**Kick-off: low-profile warehouse lifting AGV**

Warehouse operators want stock racks brought to their pickers, instead of pickers walking the aisles. They need a low-profile lifting AGV that drives under a rack, lifts it, carries it and sets it down. We plan 500 a year, at a middle price.

**Load.** 600 kg, rack included. Its centre of gravity lies up to 1 m above the floor and 50 mm off the robot's middle.

**Racks.** They are 1 m square, with four corner legs 800 mm apart in the clear both ways. The underside is 325 to 335 mm above the floor. Carried, the feet must clear the floor by 15 mm. Racks stand on a 1.1 m grid, and a robot changing direction must not touch the neighbours. Codes are stuck on the floor at each grid point and under the middle of each rack.

**Pace.** 1 m/s loaded and 1.3 m/s empty; a full lift in 4 s. At the picking station, where there is room, any face of the rack must come round to the picker, a quarter turn taking 3 s.

**Floor.** Indoors, dry, level concrete, with joints stepped by up to 1 mm.

**Safety.** From loaded speed it must stop within 1.5 m of noticing an obstacle. A person at either end must be able to reach a stop control. A dead robot must roll clear by hand.

**Power.** 48 V, 8 hours of work, recharged within 2 hours. The customers' cabinets give 16 A through two level contacts, 22 mm apart, centred 102 mm above the floor.

**Own mass.** 130 kg, to spare the battery and the freight.

We are a builder of industrial vehicles in small series. There is no money for large steel moulds, and alignment must come from machined faces, not from fitting by hand.

The designer's answer:

**What the racks leave us**

The robot must pass under 325 mm and lift the highest rack to at least 335 + 15 = 350 mm. I choose 300 mm lowered and 360 mm raised, a stroke of 60 mm.

It also has to turn beneath a rack. The legs' inner corners lie 400 x √2 = 566 mm from the centre. A body of 680 x 940 mm with square corners would reach 580 mm and strike them. Corners of 145 mm radius bring it to √(195² + 325²) + 145 = 524 mm.

The masses come to about 89 kg for the base, 22 for the drive units, 15 for the lift carrier and 22 for the load plate: 148 kg, or 748 kg loaded. The lift raises 600 + 15 + 22 = 637 kg, or 6.25 kN.

**Changing direction between the neighbours**

A 1 m rack that turned with the robot would sweep 1,414 mm, and the neighbours leave 1,200 mm. The rack must keep its heading. Two steered drive wheels could do that, but they need two steering drives. A load plate that turns against the body needs one, and it also shows any face to the picker.

The plate rides on a bought four-point slewing ring with 130 teeth, driven by a 20-tooth pinion and a 30:1 gearbox. A 600 kg load spread over 1 m square has 600 x (1² + 1²) / 12 = 100 kg m². A quarter turn in 3 s asks 0.7 rad/s², so 70 N m. The 400 W servo gives 1.27 x 30 x 6.5 x 0.83 = 205 N m. At the 350 N m peak the teeth load the gearbox shaft with about 2.3 kN of its permitted 2.4, so the current limit matters.

**Grip under a heavy rack**

Two driven wheels at mid-length let the robot turn on the spot, and four twin-wheel casters carry the load. Wheels fixed rigidly in the frame could hang free over a 1 mm hollow. Each drive unit therefore slides ±10 mm on two 20 mm rods, pressed down by two springs of about 10 N/mm. One millimetre of floor then changes the tyre's 600 N by only 20 N.

At a friction of 0.6 the tyres pull 2 x 600 x 0.6 = 720 N. Starting at 0.5 m/s² takes 374 N, and rolling at an assumed 2% takes 123 N: about 500 N, or 22 N m a wheel. The 750 W servo gives 2.4 x 20 x 0.9 = 43 N m, and the tyre slips at 32. A rocker that put payload on the driven wheels would grip better, but it adds pivots to a crowded 300 mm body. Without it the reserve runs out at a 1 mm joint, so the choice stays open until the buyer answers.

The servo lies lengthwise and tilts up by 18 degrees, or it would run into the caster's seat.

**Lifting round a line of sight**

One camera reads the floor and one the rack, back to back on the turn axis. That rules out a single central jack. A scissor lift starting at 10 degrees would need 6.25 / tan 10° = 35 kN of push. Three 20 x 5 ball screws on a 300 mm circle leave the middle open.

Two 9 mm belts, side by side, join the screws to one servo, so they stay level. Its 1.27 x 5 x 2.4 x 0.9 = 13.7 N m gives over 13 kN at 80% efficiency. Trapezoidal screws at about 30% would give 5.2 kN, too little. Ball screws run backward, so the motor's brake holds the load. With a single belt, a tear would drop the rack. Lifting pulls with 6,250 x 5 / (60 x 5 x 0.8) = 130 N, and either belt may take about 160 N, so one can hold the rack alone. The first tear must also stop the robot. That is missed so far: a way to sense one torn belt beside a sound one has to be worked out. With the rack 50 mm forward, the front screw takes (106 + 50) / 256 = 61%, or 3.8 kN. A safe stop at 0.9 m/s² adds 600 x 0.9 x 0.8 / 0.256 = 1.7 kN, so a cross rib supports the bed beneath this screw. Three 25 mm posts in bronze bushes take side loads and the turning reaction.

**The load plate**

A solid aluminium plate 19 mm thick would weigh about 28 kg. A sand casting in A356-T6, with a 5 mm skin on radial ribs, comes to about half. The ribs widen from 10 mm toward the hub and the rim is only 7 mm, so the metal freezes from the edge inward. With 600 kg on its four corners I estimate 3.7 mm of sag and 96 MPa, against a yield of 165; this is still to be tested. Every lift repeats that stress, so the casting's fatigue life must be worked out as well.

**Frame and covers**

The frame is a laser-cut 5 mm steel plate with sawn bars welded on. The lift's and the rods' seats are machined after welding, so weld distortion doesn't reach them. The 12 mm aluminium lift bed is located by two dowels, one in a slot, so it can be built on the bench and dropped in.

Each half of the body is about 654 x 457 x 223 mm, which would need just the large steel mould that we can't afford. I vacuum form both halves in ABS, with 1 degree of draft. They slide out fore and aft through the 7 mm gap under the plate. Only small pieces, such as the bezels and button cups, are injection moulded.

**Stopping, power and cables**

A scanner looks ahead, and a contact strip and a stop button serve each end. The strips and buttons lie in two relay chains, which ramp the drives down and then cut their torque. Braking with 30 N m a wheel gives 2 x 30 / 0.09 = 667 N, or 0.89 m/s². With the battery cut off, a 3 ohm resistor takes the braking power, up to 57² / 3 = 1,083 W.

The plate carries no wiring, so it turns endlessly without a slip ring. The lift carrier's cables hang in a U between a moving arm and a fixed tray. The wheel motors have free loops.

**Building and servicing**

The frame is welded, machined and coated, then takes its casters. Drive units and lift are finished on the bench and lowered in, followed by the carrier, slewing ring, electrics, plate and shells.

With a side hatch and its sill off, a wheel draws out sideways. The battery comes out rearward once the rear shell, strap and cradle wall are off. Jack screws behind the hatches lift the tyres 6 mm, so that a dead robot rolls on its casters.

**Check against the brief**

- **Rack height:** met. 25 mm of room under the lowest rack; 25 mm of lift under the highest, about 21 after sag.
- **Legs and neighbours:** met. 680 mm passes between the legs, and the 1,048 mm swept circle fits the 1,200 mm clearing.
- **600 kg:** missed by the casters. The lift's force is met, 13 kN against 6.25. The load plate is to be tested. The casters are too weak: they average 156 kg of their 300, but with no rocker an uneven floor could put 313 kg or more on each of two. Stronger ones must be sized for that with the rack off centre, then tested.
- **Speed:** met. The servos' rated 3,000 rpm gives 1.41 m/s; loaded travel is limited to 1.2.
- **Lift in 4 s:** met, 60 / 20 = 3 s at 20 mm/s; ramps of up to 1 s each add no more than 1 s in all.
- **Quarter turn in 3 s:** met for pace, 70 N m of 200, but missed for safety: the rack's corners swing out 207 mm at the picker. A light curtain beyond that swing must stop the turn, over a safety-rated radio link whose receiver still needs a place and wiring in the robot.
- **1 mm joints:** met when rolling at 0.1 m/s or faster, missed from a standstill. With the rack 50 mm forward, raising the front casters' 3.8 kN by 1 mm takes 3.8 J; at 0.1 m/s the motion brings 748 x 0.1² / 2 = 3.7 J, and the tyres add up to 720 x 0.0086 = 6.2 J. At rest only their push is left. With two loaded casters against the edge the robot needs 724 N or more and has 720, so it must turn round beneath the rack and drive off for a run. Whether it can turn against the edge is to be tested. Will the buyer accept that, or pay for the rocker?
- **Stop in 1.5 m:** to be tested. From 1.2 m/s it takes 0.8 m, or 1.1 m on dust, plus reaction time. Nothing scans behind, so it backs at only 0.1 m/s. A carried rack overhangs the strip by 30 mm and could pin someone, so the controller lets it back only with the lift down. With a rack aboard it turns round and leaves forward.
- **Stop control at each end:** met, a 40 mm button 213 mm above the floor, about 40 mm in from a carried rack's edge and between its legs.
- **Rolling clear by hand:** to be tested on the flat; about 150 N loaded. Missed from rest against a 1 mm joint: that takes 865 N or more, too much for one person. A lever or towing point for this has to be designed.
- **Reading the codes:** to be tested.
- **8 hours:** to be tested. 48 V x 24 Ah allows an average of 144 W.
- **Recharge in 2 hours:** to be tested. 24 Ah / 16 A = 1.5 h, before the current tapers.
- **Cabinet contacts:** met, at 102 mm with 22 mm pitch.
- **130 kg:** missed, at about 148. The steel frame is the place to save, but at 130 kg the empty robot would have only 1,275 - 1,200 = 75 N on its casters. An aluminium frame, if strong enough, would thus need the rocker too: will the buyer pay for both, or take the weight?
- **Middle price:** not costed; the parts and moulds must be priced at 500 a year before release.

**Not yet fit to carry a rack**

The model below has no sensor for a torn belt, no stronger casters, no receiver for the light curtain and no lever or towing point for a dead robot. These hold up its release. So do the open tests, the casting's fatigue life, the pricing and the buyer's answers on weight and rocker.

design.py (build123d, millimetres) builds the pieces and their assembly, and ends with product, the parts list, where each made piece names the folder of its shop programs. Its other words: bodies: what moves as one, the first standing still; joins: how the copies of a body hold; joints: a tree, each at 0 in the pose drawn; stops: copies that meet at the end of a range; couples: gears, screws, belts and cables; rolls: how it runs on the floor; springs: their two ends; order: each copy with the way it comes from, and how far; show: about six seconds of the product at work; along: threaded on before the wire is fixed; carries: the load of its use; yearly: how many are made in a year; spec: the ratings, loads, sizes and flows of such a product; turn: leaves its place by turning; drives: what moves each axis; tools: tool points with their payload; harnesses: wires and cables with their ends, holds and runs, cut to length. Part 1 of 4:

FILE: design.py
"""Low-profile warehouse lifting AGV: two sprung drive wheels, four casters, a three-screw lift and a turning load plate."""

import math
from functools import cache

from build123d import *


# ---------------------------------------------------------------- outside
LENGTH, WIDTH, HEIGHT, CORNER_R = 940, 680, 300, 145  # over the contact strips; the front is toward -y
CLEARANCE = 25
SHELL_INSET, SHELL_LOW, SHELL_TOP, SHOULDER_R = 13, 48, 271, 12
RELIEF_W, RELIEF_H = 370, 7  # the shell's lower edge steps up across the flat of each end, over the rail's black lip
BUMPER_H = 21.5  # the strip trips in 2 and gives 9 more before the bezel meets a wall; a loaded stop from 0.1 m/s takes 6
SHELL_WALL, SHELL_DRAFT, SEAM = 3, 1, 1
HATCH_L, HATCH_TOP, HATCH_R = 300, 250, 10
HATCH_SCREW_Y, HATCH_SCREW_PITCH = 139, 150
STRIP_W, STRIP_L, STRIP_T, STRIP_OFFSET = 36, 176, 8, 8
RECESS_W, RECESS_H, RECESS_R, RECESS_Z = 134, 58, 10, 102
RECESS_DEPTH, RECESS_FLOOR, RECESS_WINDOW = 15, (120, 52), (96, 36)
TRIM_WALL, TRIM_LIP = 2, 4  # bezel and button cup
STOP_X, STOP_Z, CUP_D, CUP_DEPTH = -145, 213, 84, 23  # 19 of finger room round the head, whose crown stands 5 over the lip
STOP_HOLE = 22.3  # IEC 60947-5-1 panel hole
LAMP_X, LAMP_Z, LAMP_HOLE = 175, 122, 16.5  # signal lamps
RESET_X, RELEASE_X, BUTTON_Z, SWITCH_X, SWITCH_Z, KNOB_D = STOP_X - 15, STOP_X + 15, 152, 156, 205, 34  # on the rear end
PLATE_L, PLATE_W, PLATE_R, PLATE_HOLE = 910, 650, 115, 190
PAD_T, PLATE_DEPTH = 3, 19
PLATE_SKIN, PLATE_RIM, PLATE_RIB, PLATE_COLLAR, PLATE_DRAFT = 5, 7, 10, 344, 2  # the rims are thinner than the ribs' tips, which feed the outer one as it freezes
# 600 kg on the two ends alone bends the plate 2.9 mm, with 75 MPa at the ribs' roots; it yields at 165 as T6, and at 90 as cast.
PLATE_RIBS, RIB_TAPER = {0: 20, 22: 16, 39: 20, 53: 22, 68: 32, 83: 32}, (140, 520)  # a quarter's ribs, angle: width at the root; the radii between which they taper
ACCESS_D, EYE_THREAD = 11, 10  # key holes over the deck screws, and two threads for DIN 580 eyebolts
HUB_BORE, HUB_D, HUB_H = 262, 316, 8  # the spacer ring, cast on under the plate
DECK_GAP = 7  # between the shell and the lift carrier

# ---------------------------------------------------------------- frame and bumper
BASE_INSET, BASE_T = 30, 5
RIM_T, RIM_H = 4, 20
RIB_X, RIB_W, RIB_H, RIB_L = 115, 16, 25, 866
SIDE_RIB_W, SIDE_RIB_H, SIDE_RIB_END = 30, 20, 302
NOTCH_X, NOTCH_L = 220, 170
FLOOR_EYE, WINDOW_D, WINDOW_T = 84, 100, 3
TUBE_D, TUBE_WALL, TUBE_L, SEAL_BORE = 90, 2, 95, 51  # the floor camera's shaft, open below and sealed round the camera's head
GUARD_R, GUARD_H, GUARD_T, GUARD_ARC, GUARD_CORNER = 82, 50, 2, 70, 10  # between the rear right caster and the turn motor's loop
CASTER_X, CASTER_Y, CASTER_H, CASTER_WHEEL_D, CASTER_TRAIL, CASTER_WELL = 205, 330, 102, 75, 35, 162
CASTER_BOLTS = (80, 60)  # 80 x 60 hole pattern of the caster plate, screwed from below
SEAT_W, SEAT_SPAN, SEAT_T, SEAT_R, SEAT_STUDS = 104, 182, 8, 12, (60, 124)
RAIL_SCREW_Z, RAIL_SCREWS_END, RAIL_SCREWS_SIDE, STRIP_LEAD_X, STRIP_LEAD_D = 10, (-175, 0, 175), (-170, -300), 140, 7
SILL_H, SILL_R, SILL_SCREW_Y, SILL_WEB, SILL_HOLE = 22, 4, 120, 12, 5
RAIL_SECTION = [(0, 0), (9, 0), (9, 5), (7.5, 5), (7.5, 1.5), (2, 1.5), (2, 19), (7.5, 19), (7.5, 15), (9, 15), (9, 21), (6, 21), (6, 31), (4, 31), (4, 21), (0, 21)]

# ---------------------------------------------------------------- drive units
TRACK, WHEEL_D, WHEEL_W, TYRE_T, TYRE_KEY = 560, 180, 50, 7.5, (16, 1.5)
TYRE_NOTCH, TYRE_NOTCHES = 16, 12
WHEEL_RIM_BORE, WEB_FROM, WEB_TO, WEB_HOLE, WEB_CIRCLE = 150, -10, 2, 24, 112
WHEEL_PILOT, WHEEL_CIRCLE = 40, 63  # ISO 9409-1 flange, eight M6
WHEEL_RATIO, MOTOR_TILT = 20, 18
WHEEL_BOX_PILOT, WHEEL_BOX_CIRCLE, WHEEL_BOX_FLANGE, WHEEL_BOX_AXIS, WHEEL_BOX_NECK = 84, 98, 112, 53, 110
ARCH_FACE, ARCH_W = -30, 52  # from the wheel's middle plane
ARCH_FOOT, ARCH_LEDGE, ARCH_UNDER, ARCH_CROWN = 57, 80, 97, 120  # above the axle
ARCH_BOLT_Z, ARCH_BOLTS, ARCH_DOWELS = 108, (-54, -18, 18, 54), (-36, 36)
CHEEK_T, CHEEK_W = 12, 136
ROD_D, ROD_Y, ROD_SEAT, ROD_THREAD, POST_X = 20, 135, 10, 20, 215
ROD_TOP_THREAD = 35  # the top screws bite 8 deep before the plate meets the free springs, and draw it down
BUSHING_D, BUSHING_L, BUSHING_PILOT, BUSHING_FLANGE, BUSHING_CIRCLE = 32, 80, 8, 8, 43  # LMKP20LUU
JACK_Y, JACK_GAP, JACK_HOLE = 100, 12, 11  # wound in by 18, the jack screws hold the tyres 6 off the floor, and a dead robot rolls on its casters
TRAVEL, BUFFER_D, BUFFER_BORE, BUFFER_H, BUFFER_Y = 10, 35, 21, 15, 30
SPRING_D, SPRING_WIRE, SPRING_COILS, SPRING_FREE = 30, 3.5, 8, 89  # 10 N/mm, 245 N as fitted: 600 N on each tyre, which passes 32 N m
TOP_PLATE_Z, TOP_PLATE_T, DECK_SPACER_Y = 235, 8, 70

# ---------------------------------------------------------------- lift
STROKE, OVERRUN, LEAD = 60, 2, 5
LIFT_CIRCLE, SCREW_ANGLES, GUIDE_ANGLES = 300, (270, 45, 135), (90, 225, 315)
BED_T, BED_W, BED_FRONT, BED_REAR, BED_EYE = 12, 280, -190, 278, 110
BED_SCREWS_Y, BED_DOWEL_Y, PILOT_H = (-170, -45, 190), 30, 4
DOWEL_SLOT = 2  # one dowel stands in a hole and the other in a slot toward it, which takes 1 of pitch error each way
BEARING_BORE, BEARING_D, BEARING_W = 15, 35, 11  # 7202
HOUSING_D, HOUSING_H, HOUSING_PILOT, HOUSING_CIRCLE, HOUSING_THROAT, CAP_T = 64, 24, 42, 52, 30, 4
CAP_GAP = 0.3  # the outer rings stand proud of the housing's rim, so that the cap clamps them
BELT_PITCH, BELT_W, BELT_GAP, BELT_Z, BELT_BACK = 5, 9, 1, 110, 1.7  # HTD 5M, two side by side: lifting pulls 130 N, and either may take 160
CORD_DEPTH, SCREW_TEETH, DRIVE_TEETH, PULLEY_W = 0.57, 60, 25, 22
LIFT_DRIVE, IDLER, IDLER_D, IDLER_W, IDLER_BORE, IDLER_PIN_D = (4, 243), (-38, 225), 30, 20, 10, 20
IDLER_ABUTMENT, IDLER_RINGS = 15, (17, 25)  # 6200 2RS: the largest shoulder, and the rings' faces on either side of the seal
SCREW_D, SCREW_LOW, KEY = 20, 58, 5
NUT_Z, NUT_D, NUT_FLANGE, NUT_FLANGE_T, NUT_L, NUT_CIRCLE = 131, 36, 58, 10, 42, 47  # DIN 69051 nut, 20 x 5
LEG_D, LEG_PILOT, LEG_CIRCLE, LEG_THREAD = 59, 36, 47, 14  # nut housings and guide sleeves
GUIDE_D, BUSH_D, BUSH_L, SLEEVE_D, COLLAR_D, COLLAR_T = 25, 32, 35, 44, 30, 6
POST_FOOT_D, POST_FOOT_FLANGE, POST_FOOT_NECK, POST_FOOT_CIRCLE = 56, 22, 40, 42
LOCKNUT_D, LOCKNUT_H = 24, 8.5  # GUK 15 x 1
CARRIER_Z, CARRIER_T, CARRIER_D, CARRIER_LOBE, RING_SEAT = 232, 15, 372, 100, 2
BRACKET_T, BRACKET_TOP, BRACKET_SPAN, BRACKET_W, BRACKET_FOOT = 4, 131, 156, 62, 36
BRACKET_BOLTS, BRACKET_SLOT = (204, 32), 6
LIFT_RATIO, LIFT_BOX_AXIS = 5, 62
BOX_SHOULDER, BOX_SHAFT_END, BOX_NECK = 5, 37, 75  # lift and turn gearbox
BOX_D, BOX_PILOT, BOX_CIRCLE, BOX_SCREW, BOX_SHAFT, BOX_KEY = SIZE_60 = 60, 40, 52, 5, 14, 5
SENSOR_D, SENSOR_L, SENSOR_GAP, SENSOR_WALL_X, SENSOR_BRACKET_W, SENSOR_FEET = 12, 50, 3, -64, 40, [(-14, -14), (-14, 14)]
LIMIT_GAP = 3.6  # from the limit sensors to the nut's steel flange; its aluminium housing passes 0.5 nearer, and must not hold them on

# ---------------------------------------------------------------- plate turn and cameras
MODULE, RING_TEETH, PINION_TEETH, BACKLASH = 2.5, 130, 20, 0.12
RING_BORE, RING_RACE, RING_H, RING_STEP, RING_SPIGOT = 200, 252, 21, 4, 268
INNER_CIRCLE, OUTER_CIRCLE, RING_BOLTS = 224, 292, 12
PINION_ANGLE, PINION_W, PINION_HUB, TURN_MOTOR_ANGLE = 112.5, 20, 36, 170
TURN_RATIO, TURN_BOX_AXIS = 30, 75
TURN_D, TURN_PILOT, TURN_CIRCLE, TURN_SCREW, TURN_SHAFT_D, TURN_KEY = SIZE_90 = 90, 68, 80, 6, 22, 6  # at peak the mesh puts 2300 N and 50 MPa of bending on the shaft
WASHER_D, WASHER_T = 28, 2
SKIRT_T, SKIRT_H, SKIRT_SLOT, SKIRT_SCREWS = 1.5, 71, (6, 4.5), (45, 110, 176)  # the screws' angles, each way from the pinion
SKIRT_NOTCH_L, SKIRT_NOTCH_H, SKIRT_NOTCH_R = 42, 4, 2  # the home target's head clears the notches by 4
HOME, HOME_HOLE = (-215, 0), 18
BRIDGE_TOP, BRIDGE_SPAN, BRIDGE_W, BRIDGE_FOOT, BRIDGE_BOLTS, CAMERA_BOLTS = 178, 136, 64, 26, (170, 36), 48
BRIDGE_ARM, BRIDGE_ARM_ANGLE = (125, 12), 293
HOOD_D, HOOD_T = 244, 2
CAMERA_D, CAMERA_L, FLOOR_WINDOW_T, WINDOW_CIRCLE, WINDOW_THREAD = 56, 54, 2, 47, 8

# ---------------------------------------------------------------- electrics
SHEET_T, STEEL_T = 2.5, 2  # aluminium trays, steel brackets
SPACER_H, STANDOFF_H, DECK_POST_D, LONG_SPACER_Y = 25, 10, 14, -204
BATTERY, BATTERY_LID = (248, 130, 198), 30  # fifteen cells of 27 x 70 x 165 stand in 243 x 124, nine across and six along; BMS and sockets lie in the lid
BATTERY_Y, BATTERY_GAPS, MAT_T, MAT_SQUEEZE, MAT_BORDER = 351, (1, 5), 6, 2, 20
CRADLE_W, CRADLE_H, CRADLE_SHELF, CRADLE_FLANGE, CRADLE_LIP, CRADLE_BOLTS, WALL_BOLTS = 200, 187, 36, 24, 19, 90, (182, 11)
STRAP_W, STRAP_FOOT, STRAP_BOLTS = 30, 20, 164
BLOCK, BLOCK_BOLTS = (170, 64, 14), (130, 48)
CONTACT, CONTACT_PITCH, CONTACT_SUNK, CONTACT_BOLTS = (168, 12, 6), 22, 2, 150
SCANNER_Y, SCANNER_BOLTS, SCANNER_PLATE, SCANNER_FEET = -415, 40, (250, 54, 3), 20
COMPUTER_AT, COMPUTER_BOLTS = (70, -272), (100, 112)
WHEEL_DRIVE_AT, WHEEL_DRIVE_BOLTS = (0, -378), (162, 68)
LIFT_DRIVE_AT, LIFT_DRIVE_BOLTS = (-155, 330), [(-28, -42), (-28, 42)]
CONTACTOR_AT, CONTACTOR_BOLTS = (262, 215), [(-33, 0), (33, 0)]
RESISTOR, RESISTOR_FOOT, RESISTOR_BOLTS = (135, 60, 30), (165, 40), [(-76, 0), (76, 0)]
RESISTOR_AT = (-15, -305)  # on the steel base, between its ribs and under the aluminium tray
GROMMET_AT, GROMMET_BORE, GROMMET_HOLE, GROMMET_D, GROMMET_LIP = (0, -326), 9.5, 13, 17, 2
SWITCH_BOLTS, SWITCH_TAB_Y, SWITCH_TAB_W, SWITCH_EDGE, KNOB_H = 36, 436, 96, 28, 25
BOARD_T, BOARD_HOLE = 1.6, 3.2
IO_BOARD, IO_BOARD_AT = (120, 100), (-70, -272)
POWER_BOARD, POWER_BOARD_AT, WHEEL_FUSE_AT, FUSE_PEG = (130, 96), (232, 328), (48, -10), 2.4
TRUNK_X, TRUNK_W, TIE_PITCH, TIE_HOLE, LUG_T = 305, 12, 100, 8, 1
TRUNK_TIES_Y = [k * TIE_PITCH for k in range(-2, 4)]

# side, length, pilot, bolt circle, screw, shaft, shaft length
SERVO_750 = (80, 160, 70, 90, 6, 19, 35)
SERVO_400 = (60, 135, 50, 70, 5, 14, 30)
SERVO_FLANGE, COUPLING_BOLT_Z = 8, 16

# ---------------------------------------------------------------- standards
PITCH = {3: 0.5, 4: 0.7, 5: 0.8, 6: 1, 8: 1.25, 10: 1.5}
CLEAR = {3: 3.4, 4: 4.5, 5: 5.5, 6: 6.6, 8: 9}
CAP_HEAD = {3: (5.5, 2.5), 4: (7, 3), 5: (8.5, 4), 6: (10, 5), 8: (13, 6)}  # ISO 4762: head, key
BUTTON_HEAD = {3: (5.7, 2), 4: (7.6, 2.5), 5: (9.5, 3), 6: (10.5, 4), 8: (14, 5)}  # ISO 7380
SUNK_HEAD = {6: (13.44, 4), 8: (17.92, 5)}  # ISO 10642
HEX_HEAD = {8: (13, 5.3)}  # ISO 4017: flats, height
COUNTERBORE_M4 = 9
CLINCH = {4: (5.4, 7.9), 5: (6.4, 8.7)}  # hole, body
STANDOFF_D, DOWEL_D, DOWEL_L, DOWEL_SEAT, DOWEL_HOLE = 4.2, 6, 20, (5.98, 12), 6.03
PLUGS = {"XT60": (15.5, 8.2, 8), "XT90": (21, 10, 10), "SB50": (35.5, 16, 15), "Mega-Fit 2x3": (18.4, 13, 11), "Micro-Fit 2x2": (6.9, 6.9, 6),
         "Micro-Fit 2x4": (12.9, 6.9, 6), "Micro-Fit 2x5": (15.9, 6.9, 6), "JST XH 2": (7.3, 5.7, 5), "USB-A": (12.1, 4.7, 12), "USB-C": (12, 6.5, 6.5)}
SLIP, PRESS, LEAD_IN = 0.04, 0.08, 0.5

# ---------------------------------------------------------------- heights and patterns that follow
BASE_TOP = CLEARANCE + BASE_T
RIB_TOP = BASE_TOP + RIB_H
SEAT_TOP = CASTER_H + SEAT_T
OUTRIGGER_L, OUTRIGGER_Y = CASTER_X + SEAT_W / 2 - RIB_X - RIB_W / 2, CASTER_Y - (SEAT_SPAN + RIB_W) / 2
AXLE_Z = WHEEL_D / 2
ROD_LOW = BASE_TOP + SIDE_RIB_H - ROD_SEAT
ROD_L = TOP_PLATE_Z - ROD_LOW
SPRING_L = TOP_PLATE_Z - AXLE_Z - ARCH_LEDGE
BED_TOP = RIB_TOP + BED_T
HOUSING_TOP = BED_TOP + HOUSING_H
PULLEY_LOW = BELT_Z - PULLEY_W / 2
LEG_LOW = NUT_Z + NUT_FLANGE_T
LEG_L = CARRIER_Z - LEG_LOW
GUIDE_LOW = BED_TOP - PILOT_H
SCREW_TOP = NUT_Z + NUT_L + STROKE + OVERRUN
GUIDE_TOP = SCREW_TOP + COLLAR_T
RING_Z = CARRIER_Z + CARRIER_T - RING_SEAT
PLATE_TOP = HEIGHT - PAD_T
TRAY_Z = SEAT_TOP + SPACER_H
TRAY_TOP = TRAY_Z + SHEET_T
DECK_Z = SHELL_TOP - SHELL_WALL
BATTERY_Z = RIB_TOP + STEEL_T + MAT_T - MAT_SQUEEZE
CRADLE_HALF = (BATTERY[1] + sum(BATTERY_GAPS)) / 2 + STEEL_T
HATCH_Z = (SHELL_LOW + HATCH_TOP - SEAM) / 2
SIDES = (1, -1)  # the robot's left is +x
ENDS = (0, 180)  # front, rear


def polar(radius, angle, about=(0, 0)):
    return (about[0] + radius * math.cos(math.radians(angle)), about[1] + radius * math.sin(math.radians(angle)))


def circle_of(diameter, count, start=0, about=(0, 0)):
    return [polar(diameter / 2, start + 360 * k / count, about) for k in range(count)]


def corners(across, along, about=(0, 0)):
    return [(about[0] + i * across / 2, about[1] + j * along / 2) for j in (-1, 1) for i in (1, -1)]


def shifted(points, by):
    return [(x + by[0], y + by[1]) for x, y in points]


CASTERS = corners(2 * CASTER_X, 2 * CASTER_Y)
CASTER_SCREWS = [p for at in CASTERS for p in corners(*CASTER_BOLTS, at)]
RODS = [(s * TRACK / 2, y) for s in SIDES for y in (-ROD_Y, ROD_Y)]
POSTS = [(s * POST_X, ROD_Y) for s in SIDES]
JACKS = [(0, -JACK_Y), (0, JACK_Y)]
SILL_BOLTS = [(s * SILL_SCREW_Y, RAIL_SCREW_Z - SILL_H / 2) for s in SIDES]
BUSHING_BOLTS = [p for y in (-ROD_Y, ROD_Y) for p in circle_of(BUSHING_CIRCLE, 4, 45, (0, y))]
CHEEK_BOLTS = circle_of(WHEEL_BOX_CIRCLE, 8, 22.5 - MOTOR_TILT)
BAND_NOTCHES = circle_of(WHEEL_D - 2 * TYRE_T + TYRE_NOTCH + 0.4, TYRE_NOTCHES)
SCREWS = [polar(LIFT_CIRCLE / 2, a) for a in SCREW_ANGLES]
GUIDES = [polar(LIFT_CIRCLE / 2, a) for a in GUIDE_ANGLES]
NUT_BOLTS = [polar(NUT_CIRCLE / 2, a) for a in (-45, 0, 45, 135, 180, 225)]
LEG_BOLTS = [p for a in SCREW_ANGLES + GUIDE_ANGLES for p in circle_of(LEG_CIRCLE, 4, a + 45, polar(LIFT_CIRCLE / 2, a))]
HOUSING_BOLTS = [p for at in SCREWS for p in circle_of(HOUSING_CIRCLE, 4, 45, at)]
FOOT_BOLTS = [p for at in GUIDES for p in circle_of(POST_FOOT_CIRCLE, 4, 45, at)]
BED_BOLTS = [(s * RIB_X, y) for s in SIDES for y in BED_SCREWS_Y]
BED_DOWELS = [(s * RIB_X, BED_DOWEL_Y) for s in SIDES]
SENSOR_BOLTS = shifted(SENSOR_FEET, (SENSOR_WALL_X, SCREWS[0][1]))
PINION = polar(MODULE * (RING_TEETH + PINION_TEETH) / 2, PINION_ANGLE)
LOBE_SPREAD = math.degrees(math.acos((CARRIER_D - CARRIER_LOBE) / 2 / math.hypot(*PINION)))
SKIRT_CROSSING = math.sqrt(HOME[0] ** 2 - (CARRIER_D / 2 + SKIRT_T) ** 2)  # along each straight flank of the lobe, to the home target's path
TURN_BOX_BOLTS = circle_of(TURN_CIRCLE, 4, TURN_MOTOR_ANGLE + 45, PINION)
RIB_M5_Y = [SCANNER_Y - SCANNER_FEET / 2, SCANNER_Y + SCANNER_FEET / 2, LONG_SPACER_Y, BATTERY_Y - CRADLE_BOLTS / 2, BATTERY_Y + CRADLE_BOLTS / 2]
TRAY_SPACERS = [(x, y) for at in CASTERS for x, y in corners(*SEAT_STUDS, at) if abs(y) > CASTER_Y or y > 0 and abs(x) > CASTER_X]
LONG_SPACERS = [(s * RIB_X, LONG_SPACER_Y) for s in SIDES]
DECK_POSTS = corners(2 * CASTER_X + SEAT_STUDS[0], 2 * CASTER_Y + SEAT_STUDS[1])
DECK_SPACERS = corners(TRACK, 2 * DECK_SPACER_Y)
ACCESS_HOLES = DECK_POSTS + DECK_SPACERS + [(y, x) for x, y in DECK_SPACERS]  # with the plate in line or across
EYES = circle_of(OUTER_CIRCLE, 2, 90 + 180 / RING_BOLTS)
WINDOW_BOLTS = circle_of(WINDOW_CIRCLE, 3, 15)
IO_HOLES = [*corners(IO_BOARD[0] - 10, IO_BOARD[1] - 10), (0, 0)]
POWER_HOLES = [*corners(POWER_BOARD[0] - 10, POWER_BOARD[1] - 10), (0, 10)]
FRONT_NUTS = corners(*COMPUTER_BOLTS, COMPUTER_AT) + corners(*WHEEL_DRIVE_BOLTS, WHEEL_DRIVE_AT)
DRIVE_NUTS = shifted(LIFT_DRIVE_BOLTS, LIFT_DRIVE_AT)
POWER_NUTS = shifted(CONTACTOR_BOLTS, CONTACTOR_AT)

# Tie bridges, each between two slots: x, y and the cable's heading
FRONT_TIES = {"left": (170, -372, 0), "right": (-170, -372, 0), "nose left": (90, -428, 0), "nose right": (-50, -428, 0), "front": (-120, -422, 90)}
CRADLE_TIES = {"shelf left": (70, -97, 0), "shelf right": (-60, -97, 0), "tail left": (70, 84, 0), "tail right": (-70, 84, 0)}
TIE_SLOT, TIE_BRIDGE = (8, 3), 6
HOME_TIE_Y = -95
COVER_PLUG, COVER_TAPE_Y, DECK_TAPE = (-312, 95, 222), 210, (130, 438)  # each shell unplugs behind the right hatch
ARM_DROP, ARM_L, ARM_TAB, TRAY_TAB, TAB_W, TAB_H = 40, 120, (58, 161), (-299, 365), 14, 30  # the tabs between which the turn motor's cables hang

# Sockets of the bought units, in their own coordinates: plug, mouth, way out, row
X, Y, Z = Vector(1, 0, 0), Vector(0, 1, 0), Vector(0, 0, 1)
LID_Z = BATTERY[2] - BATTERY_LID / 2
BATTERY_SOCKETS = {"main": ("SB50", (BATTERY[0] / 2, -25, LID_Z), X, Y), "charge": ("XT60", (110, BATTERY[1] / 2, LID_Z), Y, X), "can": ("Micro-Fit 2x2", (-BATTERY[0] / 2, 45, LID_Z), -X, Y)}
COMPUTER_SOCKETS = {"down": ("USB-A", (-5, 50, 16), Y, X), "up": ("USB-A", (-5, 50, 34), Y, X), "link": ("Micro-Fit 2x2", (-40, 0, 45), Z, Y)}
WHEEL_DRIVE_SOCKETS = {"left power": ("Mega-Fit 2x3", (75, -12, 14), X, Y), "left encoder": ("Micro-Fit 2x5", (75, 14, 14), X, Y),
                       "right power": ("Mega-Fit 2x3", (-75, -12, 14), -X, Y), "right encoder": ("Micro-Fit 2x5", (-75, 14, 14), -X, Y),
                       "supply": ("XT90", (55, 20, 40), Z, Y), "resistor": ("XT60", (58, -24, 40), Z, Y), "control": ("Micro-Fit 2x5", (-40, 20, 40), Z, X)}
LIFT_DRIVE_SOCKETS = {"turn power": ("Mega-Fit 2x3", (-20, 40, 56), -X, Z), "turn encoder": ("Micro-Fit 2x4", (-20, 40, 32), -X, Z),
                      "lift power": ("Mega-Fit 2x3", (0, 8, 70), Z, X), "lift encoder": ("Micro-Fit 2x4", (-10, -38, 70), Z, X),
                      "supply": ("XT60", (5, -16, 70), Z, X), "control": ("Micro-Fit 2x5", (-6, 36, 70), Z, X)}
CAMERA_SOCKETS = {"usb": ("USB-C", (0, -20, 18), -Y, X)}
SCANNER_SOCKETS = {"io": ("Micro-Fit 2x4", (-25, -7, 18), -X, Y)}
STOP_SOCKETS = {"contacts": ("Micro-Fit 2x2", (0, 0, -34), -Z, X)}
LAMP_SOCKETS = {"pins": ("JST XH 2", (0, 0, -22), -Z, X)}
STRIP_SOCKET = ("M5 4", (STRIP_LEAD_X, BASE_INSET - LENGTH / 2 + 1, RAIL_SCREW_Z), Y, X)

# Nets of the control plugs, from pin 1
FEED_PINS = ["+24V", "GND", "COIL", "CLOSE", "BUS_SENSE"]
DRIVE_PINS = ["24V_DRV", "GND", "CANH", "CANL", "STO_A", "STO_B"]
WHEEL_PINS = [*DRIVE_PINS, "FIELD_A", "FIELD_B", "RELEASE"]
LINK_PINS = ["24V_PC", "GND", "CANH", "CANL"]
SCANNER_PINS = ["24V_IO", "GND", "WARN", "FIELD_A", "FIELD_B", "SELECT_1", "SELECT_2", "SELECT_3"]
FRONT_PINS = [*SCANNER_PINS, "LINK_A", "CHAIN_A", "LINK_B", "CHAIN_B"]
REAR_PINS = [*FEED_PINS, *DRIVE_PINS, "COOL", "GND", "24V_IO", "LAMP_L", "LAMP_R", "24V_IO", "LAMP_L", "LAMP_R", "RESET", "RELEASE", "LINK_A", "LINK_B", "GND"]  # the last takes the CAN screen
THERMAL_PINS = ["24V_IO", "COOL"]
COVER_PINS = {"front": ["COOL", "STOP_A", "GND", "STOP_B", "24V_IO", "LAMP_L", "LAMP_R"],
              "rear": ["STOP_A", "STRIP_A", "STOP_B", "STRIP_B", "24V_IO", "LAMP_L", "LAMP_R", "RESET", "RELEASE"]}


def servo_sockets(size):
    side, length = size[:2]
    encoder = "Micro-Fit 2x5" if size == SERVO_750 else "Micro-Fit 2x4"
    return {"power": ("Mega-Fit 2x3", (side / 2 - 4, 11, 14 - length), X, Y), "encoder": (encoder, (side / 2 - 4, -11, 14 - length), X, Y)}


# ================================================================ features that many pieces share
STANDING = (Align.CENTER, Align.CENTER, Align.MIN)
HANGING = (Align.CENTER, Align.CENTER, Align.MAX)
OVER = Rot(180, 0, 0)


def above(points, z):
    """Places on a face that looks up."""
    return [Pos(x, y, z) for x, y in points]


def below(points, z):
    """Places on a face that looks down."""
    return [Pos(x, y, z) * OVER for x, y in points]


def facing(origin, way, across=None):
    return Plane(origin, x_dir=across, z_dir=way).location


def holes(places, diameter, depth):
    with Locations(*places):
        Cylinder(diameter / 2, depth, align=HANGING, mode=Mode.SUBTRACT)


def tap_drill_depth(size, depth):
    return depth + 3 * PITCH[size]


def tapped(places, size, depth):
    holes(places, size, depth)
    holes(places, round(size - PITCH[size] + 0.01, 1), tap_drill_depth(size, depth))


def countersinks(places, diameter, bore):
    with Locations(*places):
        Cone(bore / 2, diameter / 2, (diameter - bore) / 2, align=HANGING, mode=Mode.SUBTRACT)


def seats(places, diameter, depth):
    """Fitting bores with a lead-in."""
    holes(places, diameter, depth)
    countersinks(places, diameter + 2 * LEAD_IN, diameter)


def sockets(table):
    for plug, mouth, out, row in table.values():
        wide, high, deep = PLUGS[plug]
        with Locations(facing(mouth, out, row)):
            Box(wide + 0.4, high + 0.4, deep, align=HANGING, mode=Mode.SUBTRACT)
            if plug.startswith(("XT", "SB")):
                Box(1.5, high + 0.4, deep, align=HANGING)  # the wall between the poles
            if plug == "SB50":
                with Locations((0, 0, -deep)), GridLocations(wide / 2, 0, 2, 1):
                    Box(8, 2, deep / 2 - 1, align=STANDING)  # contact blades


def tie_slots(ties, mode=Mode.SUBTRACT):
    """In a sketch: two slots with a bridge between them, for a cable tie."""
    for x, y, heading in ties:
        with Locations(Pos(x, y) * Rot(0, 0, heading)), GridLocations(0, TIE_BRIDGE + TIE_SLOT[1], 1, 2):
            SlotOverall(*TIE_SLOT, mode=mode)


def upright(builder):
    return builder.faces().filter_by(lambda face: abs(face.normal_at().Z) < 0.5)


def half_section(outline, edge=LEAD_IN):
    """The section of a turned piece from (diameter, z) corners, counter-clockwise, with its square outer edges chamfered."""
    points, cut = [Vector(d / 2, 0, z) for d, z in outline], []
    for before, at, after in zip(points[-1:] + points, points, points[1:] + points[:1]):
        come, go = (at - before).normalized(), (after - at).normalized()
        cut += [at - come * edge, at + go * edge] if edge and at.X and come.cross(go).Y < -0.99 else [at]
    return Face(Wire.make_polygon(cut))


def sleeve(bore, diameter, low, high, edge=LEAD_IN):
    return half_section([(bore, low), (diameter, low), (diameter, high), (bore, high)], edge)


def stepped(steps, low, bore=0, edge=LEAD_IN):
    """The section of a shaft from (diameter, top of that step)."""
    outline = [(bore, low)]
    for diameter, high in steps:
        outline += [(diameter, low), (diameter, high)]
        low = high
    return half_section([*outline, (bore, low)], edge)


def folded(plane, line, thickness, radius=None):
    """The section of a sheet with square bends: one face follows the line, the metal lies to its left, the inner radius is the thickness unless given."""
    radius = radius or thickness
    points = [Vector(*p) for p in line]
    lefts = [Z.cross((b - a).normalized()) * thickness for a, b in zip(points, points[1:])]
    others = [p + shift for p, shift in zip(points, [lefts[0], *(a + b for a, b in zip(lefts, lefts[1:])), lefts[-1]])]
    with BuildSketch(plane) as section:
        Polygon(*points, *others[::-1], align=None)
        for k in range(1, len(points) - 1):
            inner, outer = (others[k], points[k]) if lefts[k - 1].cross(lefts[k]).Z > 0 else (points[k], others[k])
            fillet(section.vertices().sort_by_distance(inner)[0], radius)
            fillet(section.vertices().sort_by_distance(outer)[0], radius + thickness)
    return section.sketch


def hat(span, height, foot, thickness):
    """A top-hat section across x; span and height are outside sizes."""
    inner, under = span / 2 - thickness, height - thickness
    return folded(Plane.XZ, [(-span / 2 - foot, 0), (-inner, 0), (-inner, under), (inner, under), (inner, 0), (span / 2 + foot, 0)], thickness)


def hexagon(flats, z=0):
    with BuildSketch(Plane.XY.offset(z)) as section:
        RegularPolygon(flats / 2, 6, major_radius=False)
    return section.sketch


def gear_outline(teeth, z, first=0):
    """Involute teeth of 20 degrees, the middle of one at the angle first."""
    pitch, pressure = MODULE * teeth / 2, math.radians(20)
    base, tip, root = pitch * math.cos(pressure), pitch + MODULE, pitch - 1.25 * MODULE

    def flank(radius, side, middle):
        roll = math.acos(min(base / radius, 1))
        half = (math.pi * MODULE / 2 - BACKLASH) / (2 * pitch) + math.tan(pressure) - pressure - math.tan(roll) + roll
        return Vector(*polar(radius, middle + side * math.degrees(half)), z)

    edges, start = [], max(base, root)
    for k in range(teeth):
        middle = first + 360 * k / teeth
        for side in (-1, 1):
            edges.append(Edge.make_three_point_arc(*(flank(r, side, middle) for r in (start, pitch, tip))))
            if root < base:
                edges.append(Edge.make_line(flank(root, side, middle), flank(base, side, middle)))
        edges.append(Edge.make_line(flank(tip, -1, middle), flank(tip, 1, middle)))
        edges.append(Edge.make_line(flank(root, 1, middle), flank(root, -1, middle + 360 / teeth)))
    return Face(Wire(edges))


def plan(inset):
    """In a sketch: the robot's outline, drawn in by inset."""
    RectangleRounded(WIDTH - 2 * inset, LENGTH - 2 * inset, CORNER_R - inset)


def front_half(inset, gap):
    """The path round the front half of the outline, short of a gap in each side, and the plane of its first section, with x outward and y up."""
    x, y = WIDTH / 2 - inset, LENGTH / 2 - inset
    with BuildLine() as path:
        FilletPolyline((x, -gap / 2), (x, -y), (-x, -y), (-x, -gap / 2), radius=CORNER_R - inset)
    return path.wire(), Plane((x, -gap / 2, 0), x_dir=X, z_dir=-Y)


def rail_bolts(inset, *more):
    ends = [facing((x, inset - LENGTH / 2, RAIL_SCREW_Z), -Y) for x in RAIL_SCREWS_END]
    return ends + [facing((s * (WIDTH / 2 - inset), y, RAIL_SCREW_Z), X * s) for s in SIDES for y in RAIL_SCREWS_SIDE + more]


def strip_lead(inset):
    return facing((STRIP_LEAD_X, inset - LENGTH / 2, RAIL_SCREW_Z), -Y)


def on_wall(turn, half, across, z):
    """A place on the shell's leaning wall, z outward and y up: turn 0 is the front, 90 the left side."""
    lean = (z - SHELL_LOW) * math.tan(math.radians(SHELL_DRAFT))
    return Rot(0, 0, turn) * Pos(across, SHELL_INSET + lean - half, z) * Rot(90 - SHELL_DRAFT, 0, 0)


def on_end(turn, x, z):
    return on_wall(turn, LENGTH / 2, -x if turn else x, z)


# ================================================================ frame, welded and then powder coated
@cache
def make_base_plate():
    with BuildPart() as plate:
        with BuildSketch():
            plan(BASE_INSET)
            Circle(FLOOR_EYE / 2, mode=Mode.SUBTRACT)
            with Locations(*CASTERS):
                Circle(CASTER_WELL / 2, mode=Mode.SUBTRACT)
            with Locations(*RODS, *POSTS, *corners(TRACK, 2 * JACK_Y)):
                Circle(BUTTON_HEAD[8][0] / 2 + 2, mode=Mode.SUBTRACT)
            with GridLocations(WIDTH, 0, 2, 1):
                RectangleRounded(WIDTH - 2 * NOTCH_X, NOTCH_L, 12, mode=Mode.SUBTRACT)
        extrude(amount=BASE_T)
        holes(above(shifted(RESISTOR_BOLTS, RESISTOR_AT), BASE_T), 5, BASE_T)
    return plate.part


@cache
def make_long_rib():
    with BuildPart() as rib:
        Box(RIB_W, RIB_L, RIB_H, align=STANDING)
        tapped(above([(0, y) for y in BED_SCREWS_Y], RIB_H), 8, 16)
        tapped(above([(0, y) for y in RIB_M5_Y], RIB_H), 5, 12)
        holes([Pos(0, BED_DOWEL_Y, RIB_H)], *DOWEL_SEAT)
        with Locations((0, BED_DOWEL_Y, RIB_H - DOWEL_SEAT[1])):
            Cone(0, (DOWEL_D - 0.2) / 2, 1.7, align=HANGING, mode=Mode.SUBTRACT)  # the drill's point
    return rib.part


@cache
def make_middle_rib():
    with BuildPart() as rib:
        Box(2 * RIB_X - RIB_W, RIB_W, SIDE_RIB_H, align=STANDING)
    return rib.part


@cache
def make_bed_rib():
    """Faced level with the long ribs, it bears the lift bed under the front screw."""
    with BuildPart() as rib:
        Box(2 * RIB_X - RIB_W, RIB_W, RIB_H, align=STANDING)
    return rib.part


@cache
def make_loop_guard():
    """Rolled round the caster's well, so that both its ends turn away from the loop."""
    with BuildPart() as guard:
        revolve(sleeve(2 * GUARD_R, 2 * (GUARD_R + GUARD_T), 0, GUARD_H, 0), revolution_arc=GUARD_ARC)
        fillet(guard.edges().filter_by(GeomType.LINE).group_by(Axis.Z)[-1], GUARD_CORNER)
    return guard.part


@cache
def make_outrigger():
    """It leads the load from a long rib to a caster's seat."""
    with BuildPart() as rib:
        Box(OUTRIGGER_L, RIB_W, SIDE_RIB_H, align=STANDING)
    return rib.part


def side_rib(seats_x):
    start = RIB_X + RIB_W / 2
    places = above([(x - start, 0) for x in seats_x], SIDE_RIB_H)
    with BuildPart() as rib:
        Box(SIDE_RIB_END - start, SIDE_RIB_W, SIDE_RIB_H, align=(Align.MIN, Align.CENTER, Align.MIN))
        seats(places, ROD_D + SLIP / 2, ROD_SEAT)
        holes(places, CLEAR[8], SIDE_RIB_H)
    return rib.part


@cache
def make_front_side_rib():
    return side_rib([TRACK / 2])


@cache
def make_rear_side_rib():
    return side_rib([POST_X, TRACK / 2])


@cache
def make_rim():
    path, start = front_half(BASE_INSET, NOTCH_L)
    with BuildPart() as rim:
        with BuildSketch(start):
            Rectangle(RIM_T, RIM_H, align=Align.MIN)
        sweep(path=path)
        holes(rail_bolts(BASE_INSET - RIM_T, -SILL_SCREW_Y), 4, RIM_T)
        holes([strip_lead(BASE_INSET - RIM_T)], STRIP_LEAD_D, RIM_T)
    return rim.part


@cache
def make_caster_seat():
    half, high = SEAT_SPAN / 2, SEAT_TOP - BASE_TOP
    with BuildPart() as seat:
        extrude(folded(Plane.YZ, [(half, -high), (half, 0), (-half, 0), (-half, -high)], SEAT_T, SEAT_R), SEAT_W / 2, both=True)
        holes(above(corners(*CASTER_BOLTS), 0), 8, SEAT_T)
        holes(above(corners(*SEAT_STUDS), 0), 5, SEAT_T)
        holes([Pos()], 40, SEAT_T)
    return seat.part


# ================================================================ drive units
@cache
def make_arched_carrier():
    """Its origin is the wheel's middle, x outward."""
    half = [(55, ARCH_UNDER), (86, ARCH_FOOT), (ROD_Y + 24, ARCH_FOOT), (ROD_Y + 24, ARCH_LEDGE), (108, ARCH_LEDGE), (74, ARCH_CROWN)]
    with BuildPart() as arch:
        with BuildSketch(Plane.YZ.offset(ARCH_FACE)) as side:
            Polygon(*half, *[(-y, z) for y, z in half[::-1]], align=None)
            fillet(side.vertices().filter_by(lambda v: abs(v.X) < ROD_Y), 12)
        extrude(amount=ARCH_W)
        rods = below([(0, -ROD_Y), (0, ROD_Y)], ARCH_FOOT)
        holes(rods, ROD_D + 2, ARCH_LEDGE - ARCH_FOOT)
        seats(rods, BUSHING_D, BUSHING_PILOT + 0.5)
        tapped(below(BUSHING_BOLTS, ARCH_FOOT), 5, 14)
        holes(below(JACKS, ARCH_FOOT), JACK_HOLE, ARCH_CROWN - ARCH_FOOT)
        tapped([facing((ARCH_FACE, y, ARCH_BOLT_Z), -X) for y in ARCH_BOLTS], 8, 21)
        dowels = [facing((ARCH_FACE, y, ARCH_BOLT_Z), -X) for y in ARCH_DOWELS]
        holes(dowels, *DOWEL_SEAT)
        holes(dowels, DOWEL_D - 0.2, DOWEL_SEAT[1] + 2)
    return arch.part


@cache
def make_gearbox_plate():
    """Turned over, it serves the other side."""
    with BuildPart() as plate:
        with BuildSketch() as outline:
            Circle(CHEEK_W / 2 - 10)
            Polygon((CHEEK_W / 2 - 10, 0), (CHEEK_W / 2, ARCH_UNDER), (CHEEK_W / 2, ARCH_CROWN), (-CHEEK_W / 2, ARCH_CROWN), (-CHEEK_W / 2, ARCH_UNDER), (10 - CHEEK_W / 2, 0), align=None)
            fillet(outline.vertices().group_by(Axis.Y)[-1], 6)
        extrude(amount=CHEEK_T / 2, both=True)
        seats([Pos(0, 0, CHEEK_T / 2), Pos(0, 0, -CHEEK_T / 2) * OVER], WHEEL_BOX_PILOT, CHEEK_T / 2)
        holes(above(CHEEK_BOLTS, CHEEK_T / 2), CLEAR[6], CHEEK_T)
        holes(above([(x, ARCH_BOLT_Z) for x in ARCH_BOLTS], CHEEK_T / 2), CLEAR[8], CHEEK_T)
        holes(above([(x, ARCH_BOLT_Z) for x in ARCH_DOWELS], CHEEK_T / 2), DOWEL_HOLE, CHEEK_T)
    return plate.part


def wheel_hub_section():
    """A raised band round its middle keys the tyre."""
    rim, half, key = WHEEL_D - 2 * TYRE_T, WHEEL_W / 2, TYRE_KEY[0] / 2
    band = [(rim, -key), (rim + 2 * TYRE_KEY[1], -key), (rim + 2 * TYRE_KEY[1], key), (rim, key)]
    return half_section([(WHEEL_PILOT, WEB_FROM), (WHEEL_RIM_BORE, WEB_FROM), (WHEEL_RIM_BORE, -half), (rim, -half), *band,
                         (rim, half), (WHEEL_RIM_BORE, half), (WHEEL_RIM_BORE, WEB_TO), (WHEEL_PILOT, WEB_TO)])


@cache
def make_wheel_hub():
    """Notches across the band pass the torque to the tyre."""
    with BuildPart() as hub:
        revolve(wheel_hub_section())
        holes(above(BAND_NOTCHES, TYRE_KEY[0] / 2), TYRE_NOTCH, TYRE_KEY[0])
        holes(above(circle_of(WHEEL_CIRCLE, 8), WEB_TO), CLEAR[6], WEB_TO - WEB_FROM)
        holes(above(circle_of(WEB_CIRCLE, 6), WEB_TO), WEB_HOLE, WEB_TO - WEB_FROM)
    return hub.part


@cache
def make_tyre():
    with BuildPart() as tyre:
        revolve(sleeve(WHEEL_D - 2 * TYRE_T, WHEEL_D, -WHEEL_W / 2 + 1, WHEEL_W / 2 - 1, 0))
        fillet(tyre.edges().filter_by(GeomType.CIRCLE).group_by(SortBy.RADIUS)[-1], 4)
        add(make_wheel_hub(), mode=Mode.SUBTRACT)
    return tyre.part


def tapped_rod(diameter, length, top_thread):
    with BuildPart() as rod:
        revolve(stepped([(diameter, length)], 0))
        tapped([Pos(0, 0, length)], 8, top_thread)
        tapped([OVER], 8, ROD_THREAD)
    return rod.part


@cache
def make_suspension_rod():
    return tapped_rod(ROD_D, ROD_L, ROD_TOP_THREAD)


@cache
def make_inner_post():
    return tapped_rod(ROD_D, ROD_L, ROD_TOP_THREAD)


def plain_ring(bore, diameter, height, edge=0):
    with BuildPart() as ring:
        revolve(sleeve(bore, diameter, 0, height, edge))
    return ring.part


@cache
def make_suspension_spring():
    return plain_ring(SPRING_D - 2 * SPRING_WIRE, SPRING_D, SPRING_L)


@cache
def make_buffer():
    return plain_ring(BUFFER_BORE, BUFFER_D, BUFFER_H)


@cache
def make_top_plate():
    """Its origin lies over the wheel; turned over, it serves the other side. Its two arms carry a harness."""
    post, trunk, end = POST_X - TRACK / 2, TRUNK_X - TRACK / 2, ROD_Y + 18
    inner, outer, front, rear = trunk - TRUNK_W / 2, trunk + TRUNK_W / 2, TRUNK_TIES_Y[0] - 12, TRUNK_TIES_Y[-1] + 12
    with BuildPart() as plate:
        with BuildSketch() as outline:
            Polygon((post - 18, -112), (-18, -end), (inner, -end), (inner, front), (outer, front), (outer, rear), (inner, rear), (inner, end), (post - 18, end), align=None)
            fillet(outline.vertices().filter_by(lambda v: abs(v.Y) <= end), 14)
            fillet(outline.vertices().filter_by(lambda v: round(v.Y) in (front, rear)), 4)
            with Locations((post + 18, -50), (post + 18, 68)):
                RectangleRounded(48, 60, 10, mode=Mode.SUBTRACT)
            with Locations((0, -ROD_Y), (0, ROD_Y), (post, ROD_Y)):
                Circle(CLEAR[8] / 2, mode=Mode.SUBTRACT)
            with Locations(*[(trunk - 9, y) for y in TRUNK_TIES_Y if abs(y) < end], (post + 1, HOME_TIE_Y), (post + 19, HOME_TIE_Y)):
                Circle(TIE_HOLE / 2, mode=Mode.SUBTRACT)
        extrude(amount=TOP_PLATE_T / 2, both=True)
        holes(above([(0, -DECK_SPACER_Y), (0, DECK_SPACER_Y)], TOP_PLATE_T / 2), 5, TOP_PLATE_T)
        holes(above(JACKS, TOP_PLATE_T / 2), 8, TOP_PLATE_T)
        holes([Pos(-HOME[0] - TRACK / 2, HOME[1], TOP_PLATE_T / 2)], SENSOR_D + 0.4, TOP_PLATE_T)
    return plate.part


# ================================================================ lift
def dowel_slot():
    with BuildSketch() as slot, Locations(BED_DOWELS[1]):
        SlotCenterToCenter(DOWEL_SLOT, DOWEL_HOLE)
    return slot.sketch


@cache
def make_lift_bed():
    posts = [*GUIDES, IDLER]
    ear = [(BED_W / 2 - 12, 50), (BED_W / 2, 70), (BED_W / 2, 140), (BED_W / 2 - 12, 160)]
    half = [(BED_W / 2 - 12, BED_FRONT), *[(x, -y) for x, y in ear[::-1]], *ear, (BED_W / 2 - 12, BED_REAR)]
    with BuildPart() as bed:
        with BuildSketch() as outline:
            Polygon(*half, *[(-x, y) for x, y in half[::-1]], align=None)
            fillet(outline.vertices(), 12)
            Circle(BED_EYE / 2, mode=Mode.SUBTRACT)
            for at, size in (((0, 94), (120, 52)), ((0, -86), (130, 36)), ((30, 226), (86, 76))):
                with Locations(at):
                    RectangleRounded(*size, 12, mode=Mode.SUBTRACT)
        extrude(amount=BED_T)
        seats(above(SCREWS, BED_T), HOUSING_PILOT, BED_T)
        seats(above(GUIDES, BED_T), GUIDE_D + SLIP / 2, PILOT_H)
        seats(above([IDLER], BED_T), IDLER_PIN_D, PILOT_H)
        holes(above(posts + BED_BOLTS, BED_T), CLEAR[8], BED_T)
        countersinks(below(posts, 0), SUNK_HEAD[8][0], CLEAR[8])
        holes(above(HOUSING_BOLTS + FOOT_BOLTS, BED_T), CLEAR[6], BED_T)
        countersinks(below(HOUSING_BOLTS + FOOT_BOLTS, 0), SUNK_HEAD[6][0], CLEAR[6])
        seats(below(BED_DOWELS[:1], 0), DOWEL_HOLE, BED_T)
        extrude(dowel_slot(), BED_T, mode=Mode.SUBTRACT)
        holes(above(corners(*BRACKET_BOLTS, LIFT_DRIVE), BED_T), 6, BED_T)
        holes(above(corners(*BRIDGE_BOLTS) + SENSOR_BOLTS, BED_T), 5, BED_T)
    return bed.part

def bearing_housing_section():
    floor, rim, pilot = HOUSING_H - 2 * BEARING_W, HOUSING_H - CAP_GAP, HOUSING_PILOT - SLIP
    return half_section([(HOUSING_THROAT, -PILOT_H), (pilot, -PILOT_H), (pilot, 0), (HOUSING_D, 0), (HOUSING_D, rim), (BEARING_D, rim), (BEARING_D, floor), (HOUSING_THROAT, floor)])


@cache
def make_bearing_housing():
    with BuildPart() as housing:
        revolve(bearing_housing_section())
        tapped(below(circle_of(HOUSING_CIRCLE, 4, 45), 0), 6, 15)
        tapped(above(circle_of(HOUSING_CIRCLE, 4), HOUSING_H - CAP_GAP), 5, 14)
    return housing.part


@cache
def make_bearing_cap():
    with BuildPart() as cap:
        revolve(sleeve(HOUSING_THROAT, HOUSING_D + 4, 0, CAP_T, 0))
        holes(above(circle_of(HOUSING_CIRCLE, 4), CAP_T), CLEAR[5], CAP_T)
    return cap.part


@cache
def make_pulley_spacer():
    return plain_ring(BEARING_BORE + 0.1, 21, PULLEY_LOW - HOUSING_TOP, 0.3)


def nut_housing_section():
    """Its throat passes the stop collar: with the nuts unscrewed from below, the whole carrier lifts off and frees the belts."""
    pilot, pocket, throat = LEG_PILOT - SLIP, NUT_L - NUT_FLANGE_T + 2, BUSH_D
    return half_section([(NUT_D, 0), (LEG_D, 0), (LEG_D, LEG_L), (pilot, LEG_L), (pilot, LEG_L + PILOT_H), (throat, LEG_L + PILOT_H), (throat, pocket), (NUT_D, pocket)])


@cache
def make_nut_housing():
    with BuildPart() as housing:
        revolve(nut_housing_section())
        tapped(below(NUT_BOLTS, 0) + above(circle_of(LEG_CIRCLE, 4, 45), LEG_L), 6, LEG_THREAD)
    return housing.part


def guide_sleeve_section():
    return stepped([(SLEEVE_D, LEG_L - 22), (LEG_D, LEG_L), (LEG_PILOT - SLIP, LEG_L + PILOT_H)], 0, BUSH_D)


@cache
def make_guide_sleeve():
    with BuildPart() as guide:
        revolve(guide_sleeve_section())
        tapped(above(circle_of(LEG_CIRCLE, 4, 45), LEG_L), 6, LEG_THREAD)
    return guide.part


@cache
def make_guide_bush():
    return plain_ring(GUIDE_D + 0.1, BUSH_D + PRESS, BUSH_L, LEAD_IN)


@cache
def make_guide_post():
    return tapped_rod(GUIDE_D, GUIDE_TOP - GUIDE_LOW, ROD_THREAD)


def post_foot_section():
    return stepped([(POST_FOOT_D, POST_FOOT_FLANGE), (POST_FOOT_NECK, LEG_LOW - OVERRUN - BED_TOP)], 0, GUIDE_D + SLIP / 2)


@cache
def make_post_foot():
    """It braces a guide post, and its top is the lift's lower stop."""
    with BuildPart() as foot:
        revolve(post_foot_section())
        tapped(below(circle_of(POST_FOOT_CIRCLE, 4, 45), 0), 6, 15)
    return foot.part


@cache
def make_stop_collar():
    """On a ball screw's end: the lift's upper stop."""
    return plain_ring(CLEAR[8], COLLAR_D, COLLAR_T)


def idler_pin_section():
    shoulder = BELT_Z - IDLER_W / 2 - GUIDE_LOW
    return stepped([(IDLER_PIN_D - SLIP, shoulder - 2), (IDLER_ABUTMENT, shoulder), (IDLER_BORE - 0.01, shoulder + IDLER_W - 0.5)], 0)


@cache
def make_idler_pin():
    with BuildPart() as pin:
        revolve(idler_pin_section())
        tapped([OVER], 8, ROD_THREAD)
        tapped([Pos(0, 0, pin.part.bounding_box().max.Z)], 5, 12)
    return pin.part


@cache
def make_shaft_washer():
    return plain_ring(CLEAR[5], WASHER_D, WASHER_T)


@cache
def make_idler_washer():
    """It bears on the inner ring alone, 5 inside the outer one."""
    return plain_ring(CLEAR[5], IDLER_ABUTMENT, WASHER_T)


@cache
def make_motor_bracket():
    """The slots in its feet tension the belts."""
    high = BRACKET_TOP - BED_TOP
    with BuildPart() as bracket:
        extrude(hat(BRACKET_SPAN, high, BRACKET_FOOT, BRACKET_T), BRACKET_W / 2, both=True)
        holes([Pos(0, 0, high)], BOX_PILOT + 0.3, BRACKET_T)
        holes(above(circle_of(BOX_CIRCLE, 4, 45), high), CLEAR[5], BRACKET_T)
        with BuildSketch(), Locations(*corners(*BRACKET_BOLTS)):
            SlotCenterToCenter(BRACKET_SLOT, CLEAR[6], rotation=90)
        extrude(amount=BRACKET_T, mode=Mode.SUBTRACT)
    return bracket.part


LIMITS_Z = [NUT_Z + NUT_FLANGE_T / 2 + rise for rise in (0, STROKE)]  # the sensors see the front nut's steel flange over the last 5 mm; the encoder ends the stroke


@cache
def make_sensor_bracket():
    with BuildPart() as bracket:
        extrude(folded(Plane.XZ, [(SENSOR_FEET[0][0] - 8, 0), (0, 0), (0, LIMITS_Z[1] + 14 - BED_TOP)], STEEL_T), SENSOR_BRACKET_W / 2, both=True)
        holes(above(SENSOR_FEET, STEEL_T), CLEAR[5], STEEL_T)
        holes([facing((0, 0, z - BED_TOP), X) for z in LIMITS_Z], SENSOR_D + 0.4, STEEL_T)
    return bracket.part


def carrier_outline(margin=0):
    """A disc, drawn out to a lobe for the turn drive."""
    disc, lobe = CARRIER_D / 2 + margin, CARRIER_LOBE / 2 + margin
    with BuildSketch() as outline:
        with BuildLine():
            large = ThreePointArc(*(polar(disc, PINION_ANGLE + a) for a in (LOBE_SPREAD, 180, -LOBE_SPREAD)))
            small = ThreePointArc(*(polar(lobe, PINION_ANGLE + a, PINION) for a in (-LOBE_SPREAD, 0, LOBE_SPREAD)))
            Line(large @ 1, small @ 0)
            Line(small @ 1, large @ 0)
        make_face()
    return outline.sketch


def skirt_bolts(margin, z):
    return [Rot(0, 0, PINION_ANGLE + s * a) * facing((CARRIER_D / 2 + margin, 0, z), X, Y) for s in SIDES for a in SKIRT_SCREWS]


@cache
def make_guard_skirt():
    """It rides on the carrier's edge, fences the gears and closes the deck's opening over the whole stroke; two notches pass the home target."""
    with BuildPart() as skirt:
        with BuildSketch():
            add(carrier_outline(SKIRT_T))
            add(carrier_outline(), mode=Mode.SUBTRACT)
            with PolarLocations(CARRIER_D / 2, 1, PINION_ANGLE + 180):
                Rectangle(4 * SKIRT_T, 2 * SEAM, mode=Mode.SUBTRACT)
        extrude(amount=SKIRT_H / 2, both=True)
        with BuildSketch(*skirt_bolts(SKIRT_T, 0)):  # level slots set its height, and with the open seam take up the carrier's scatter
            SlotOverall(*SKIRT_SLOT)
        extrude(amount=-2 * SKIRT_T, mode=Mode.SUBTRACT)
        with BuildSketch(*[Rot(0, 0, PINION_ANGLE + s * LOBE_SPREAD) * facing((CARRIER_D / 2, -s * SKIRT_CROSSING, SKIRT_H / 2), X, Y) for s in SIDES]):
            RectangleRounded(SKIRT_NOTCH_L, 2 * SKIRT_NOTCH_H, SKIRT_NOTCH_R)
        extrude(amount=2 * SKIRT_T, both=True, mode=Mode.SUBTRACT)
    return skirt.part


@cache
def make_lift_carrier():
    with BuildPart() as carrier:
        extrude(carrier_outline(), CARRIER_T)
        holes([Pos(0, 0, CARRIER_T)], RING_BORE, CARRIER_T)
        seats([Pos(0, 0, CARRIER_T)], RING_RACE + 0.1, RING_SEAT)
        holes(below(SCREWS + GUIDES, 0), BUSH_D, CARRIER_T)
        seats(below(SCREWS + GUIDES, 0), LEG_PILOT, PILOT_H + 0.5)
        seats(below([PINION], 0), TURN_PILOT, CARRIER_T)
        holes(above(circle_of(INNER_CIRCLE, RING_BOLTS), CARRIER_T), 8, CARRIER_T)
        for bolts, size in ((LEG_BOLTS, 6), (TURN_BOX_BOLTS, TURN_SCREW)):
            holes(above(bolts, CARRIER_T), CLEAR[size], CARRIER_T)
            holes(above(bolts, CARRIER_T), CAP_HEAD[size][0] + 0.5, size + 0.5)
        tapped(skirt_bolts(0, CARRIER_T / 2), 4, 8)
    return carrier.part


# ================================================================ plate turn and cameras
PINION_L = BOX_SHAFT_END - BOX_SHOULDER + 0.5
KEYWAY_TO = TURN_SHAFT_D / 2 + 2.8  # DIN 6885 keyway, 6 wide


def pinion_blank_section():
    return stepped([(PINION_HUB, PINION_L - PINION_W), (MODULE * (PINION_TEETH + 2), PINION_L)], 0, TURN_SHAFT_D, 0.3)


@cache
def make_pinion():
    with BuildPart() as pinion:
        extrude(gear_outline(PINION_TEETH, 0), PINION_L, dir=Z)
        revolve(pinion_blank_section(), mode=Mode.INTERSECT)
        Box(KEYWAY_TO, TURN_KEY, PINION_L, align=(Align.MIN, Align.CENTER, Align.MIN), mode=Mode.SUBTRACT)
    return pinion.part


def cast_pocket(face, stock):
    with BuildPart() as pocket:
        extrude(Pos(0, 0, -stock) * face, PLATE_DEPTH - PLATE_SKIN + stock, dir=Z)
        draft(upright(pocket), Plane.XY.offset(-PLATE_DEPTH), PLATE_DRAFT)
        fillet(pocket.edges().group_by(Axis.Z)[-1], 3)
    return pocket.part
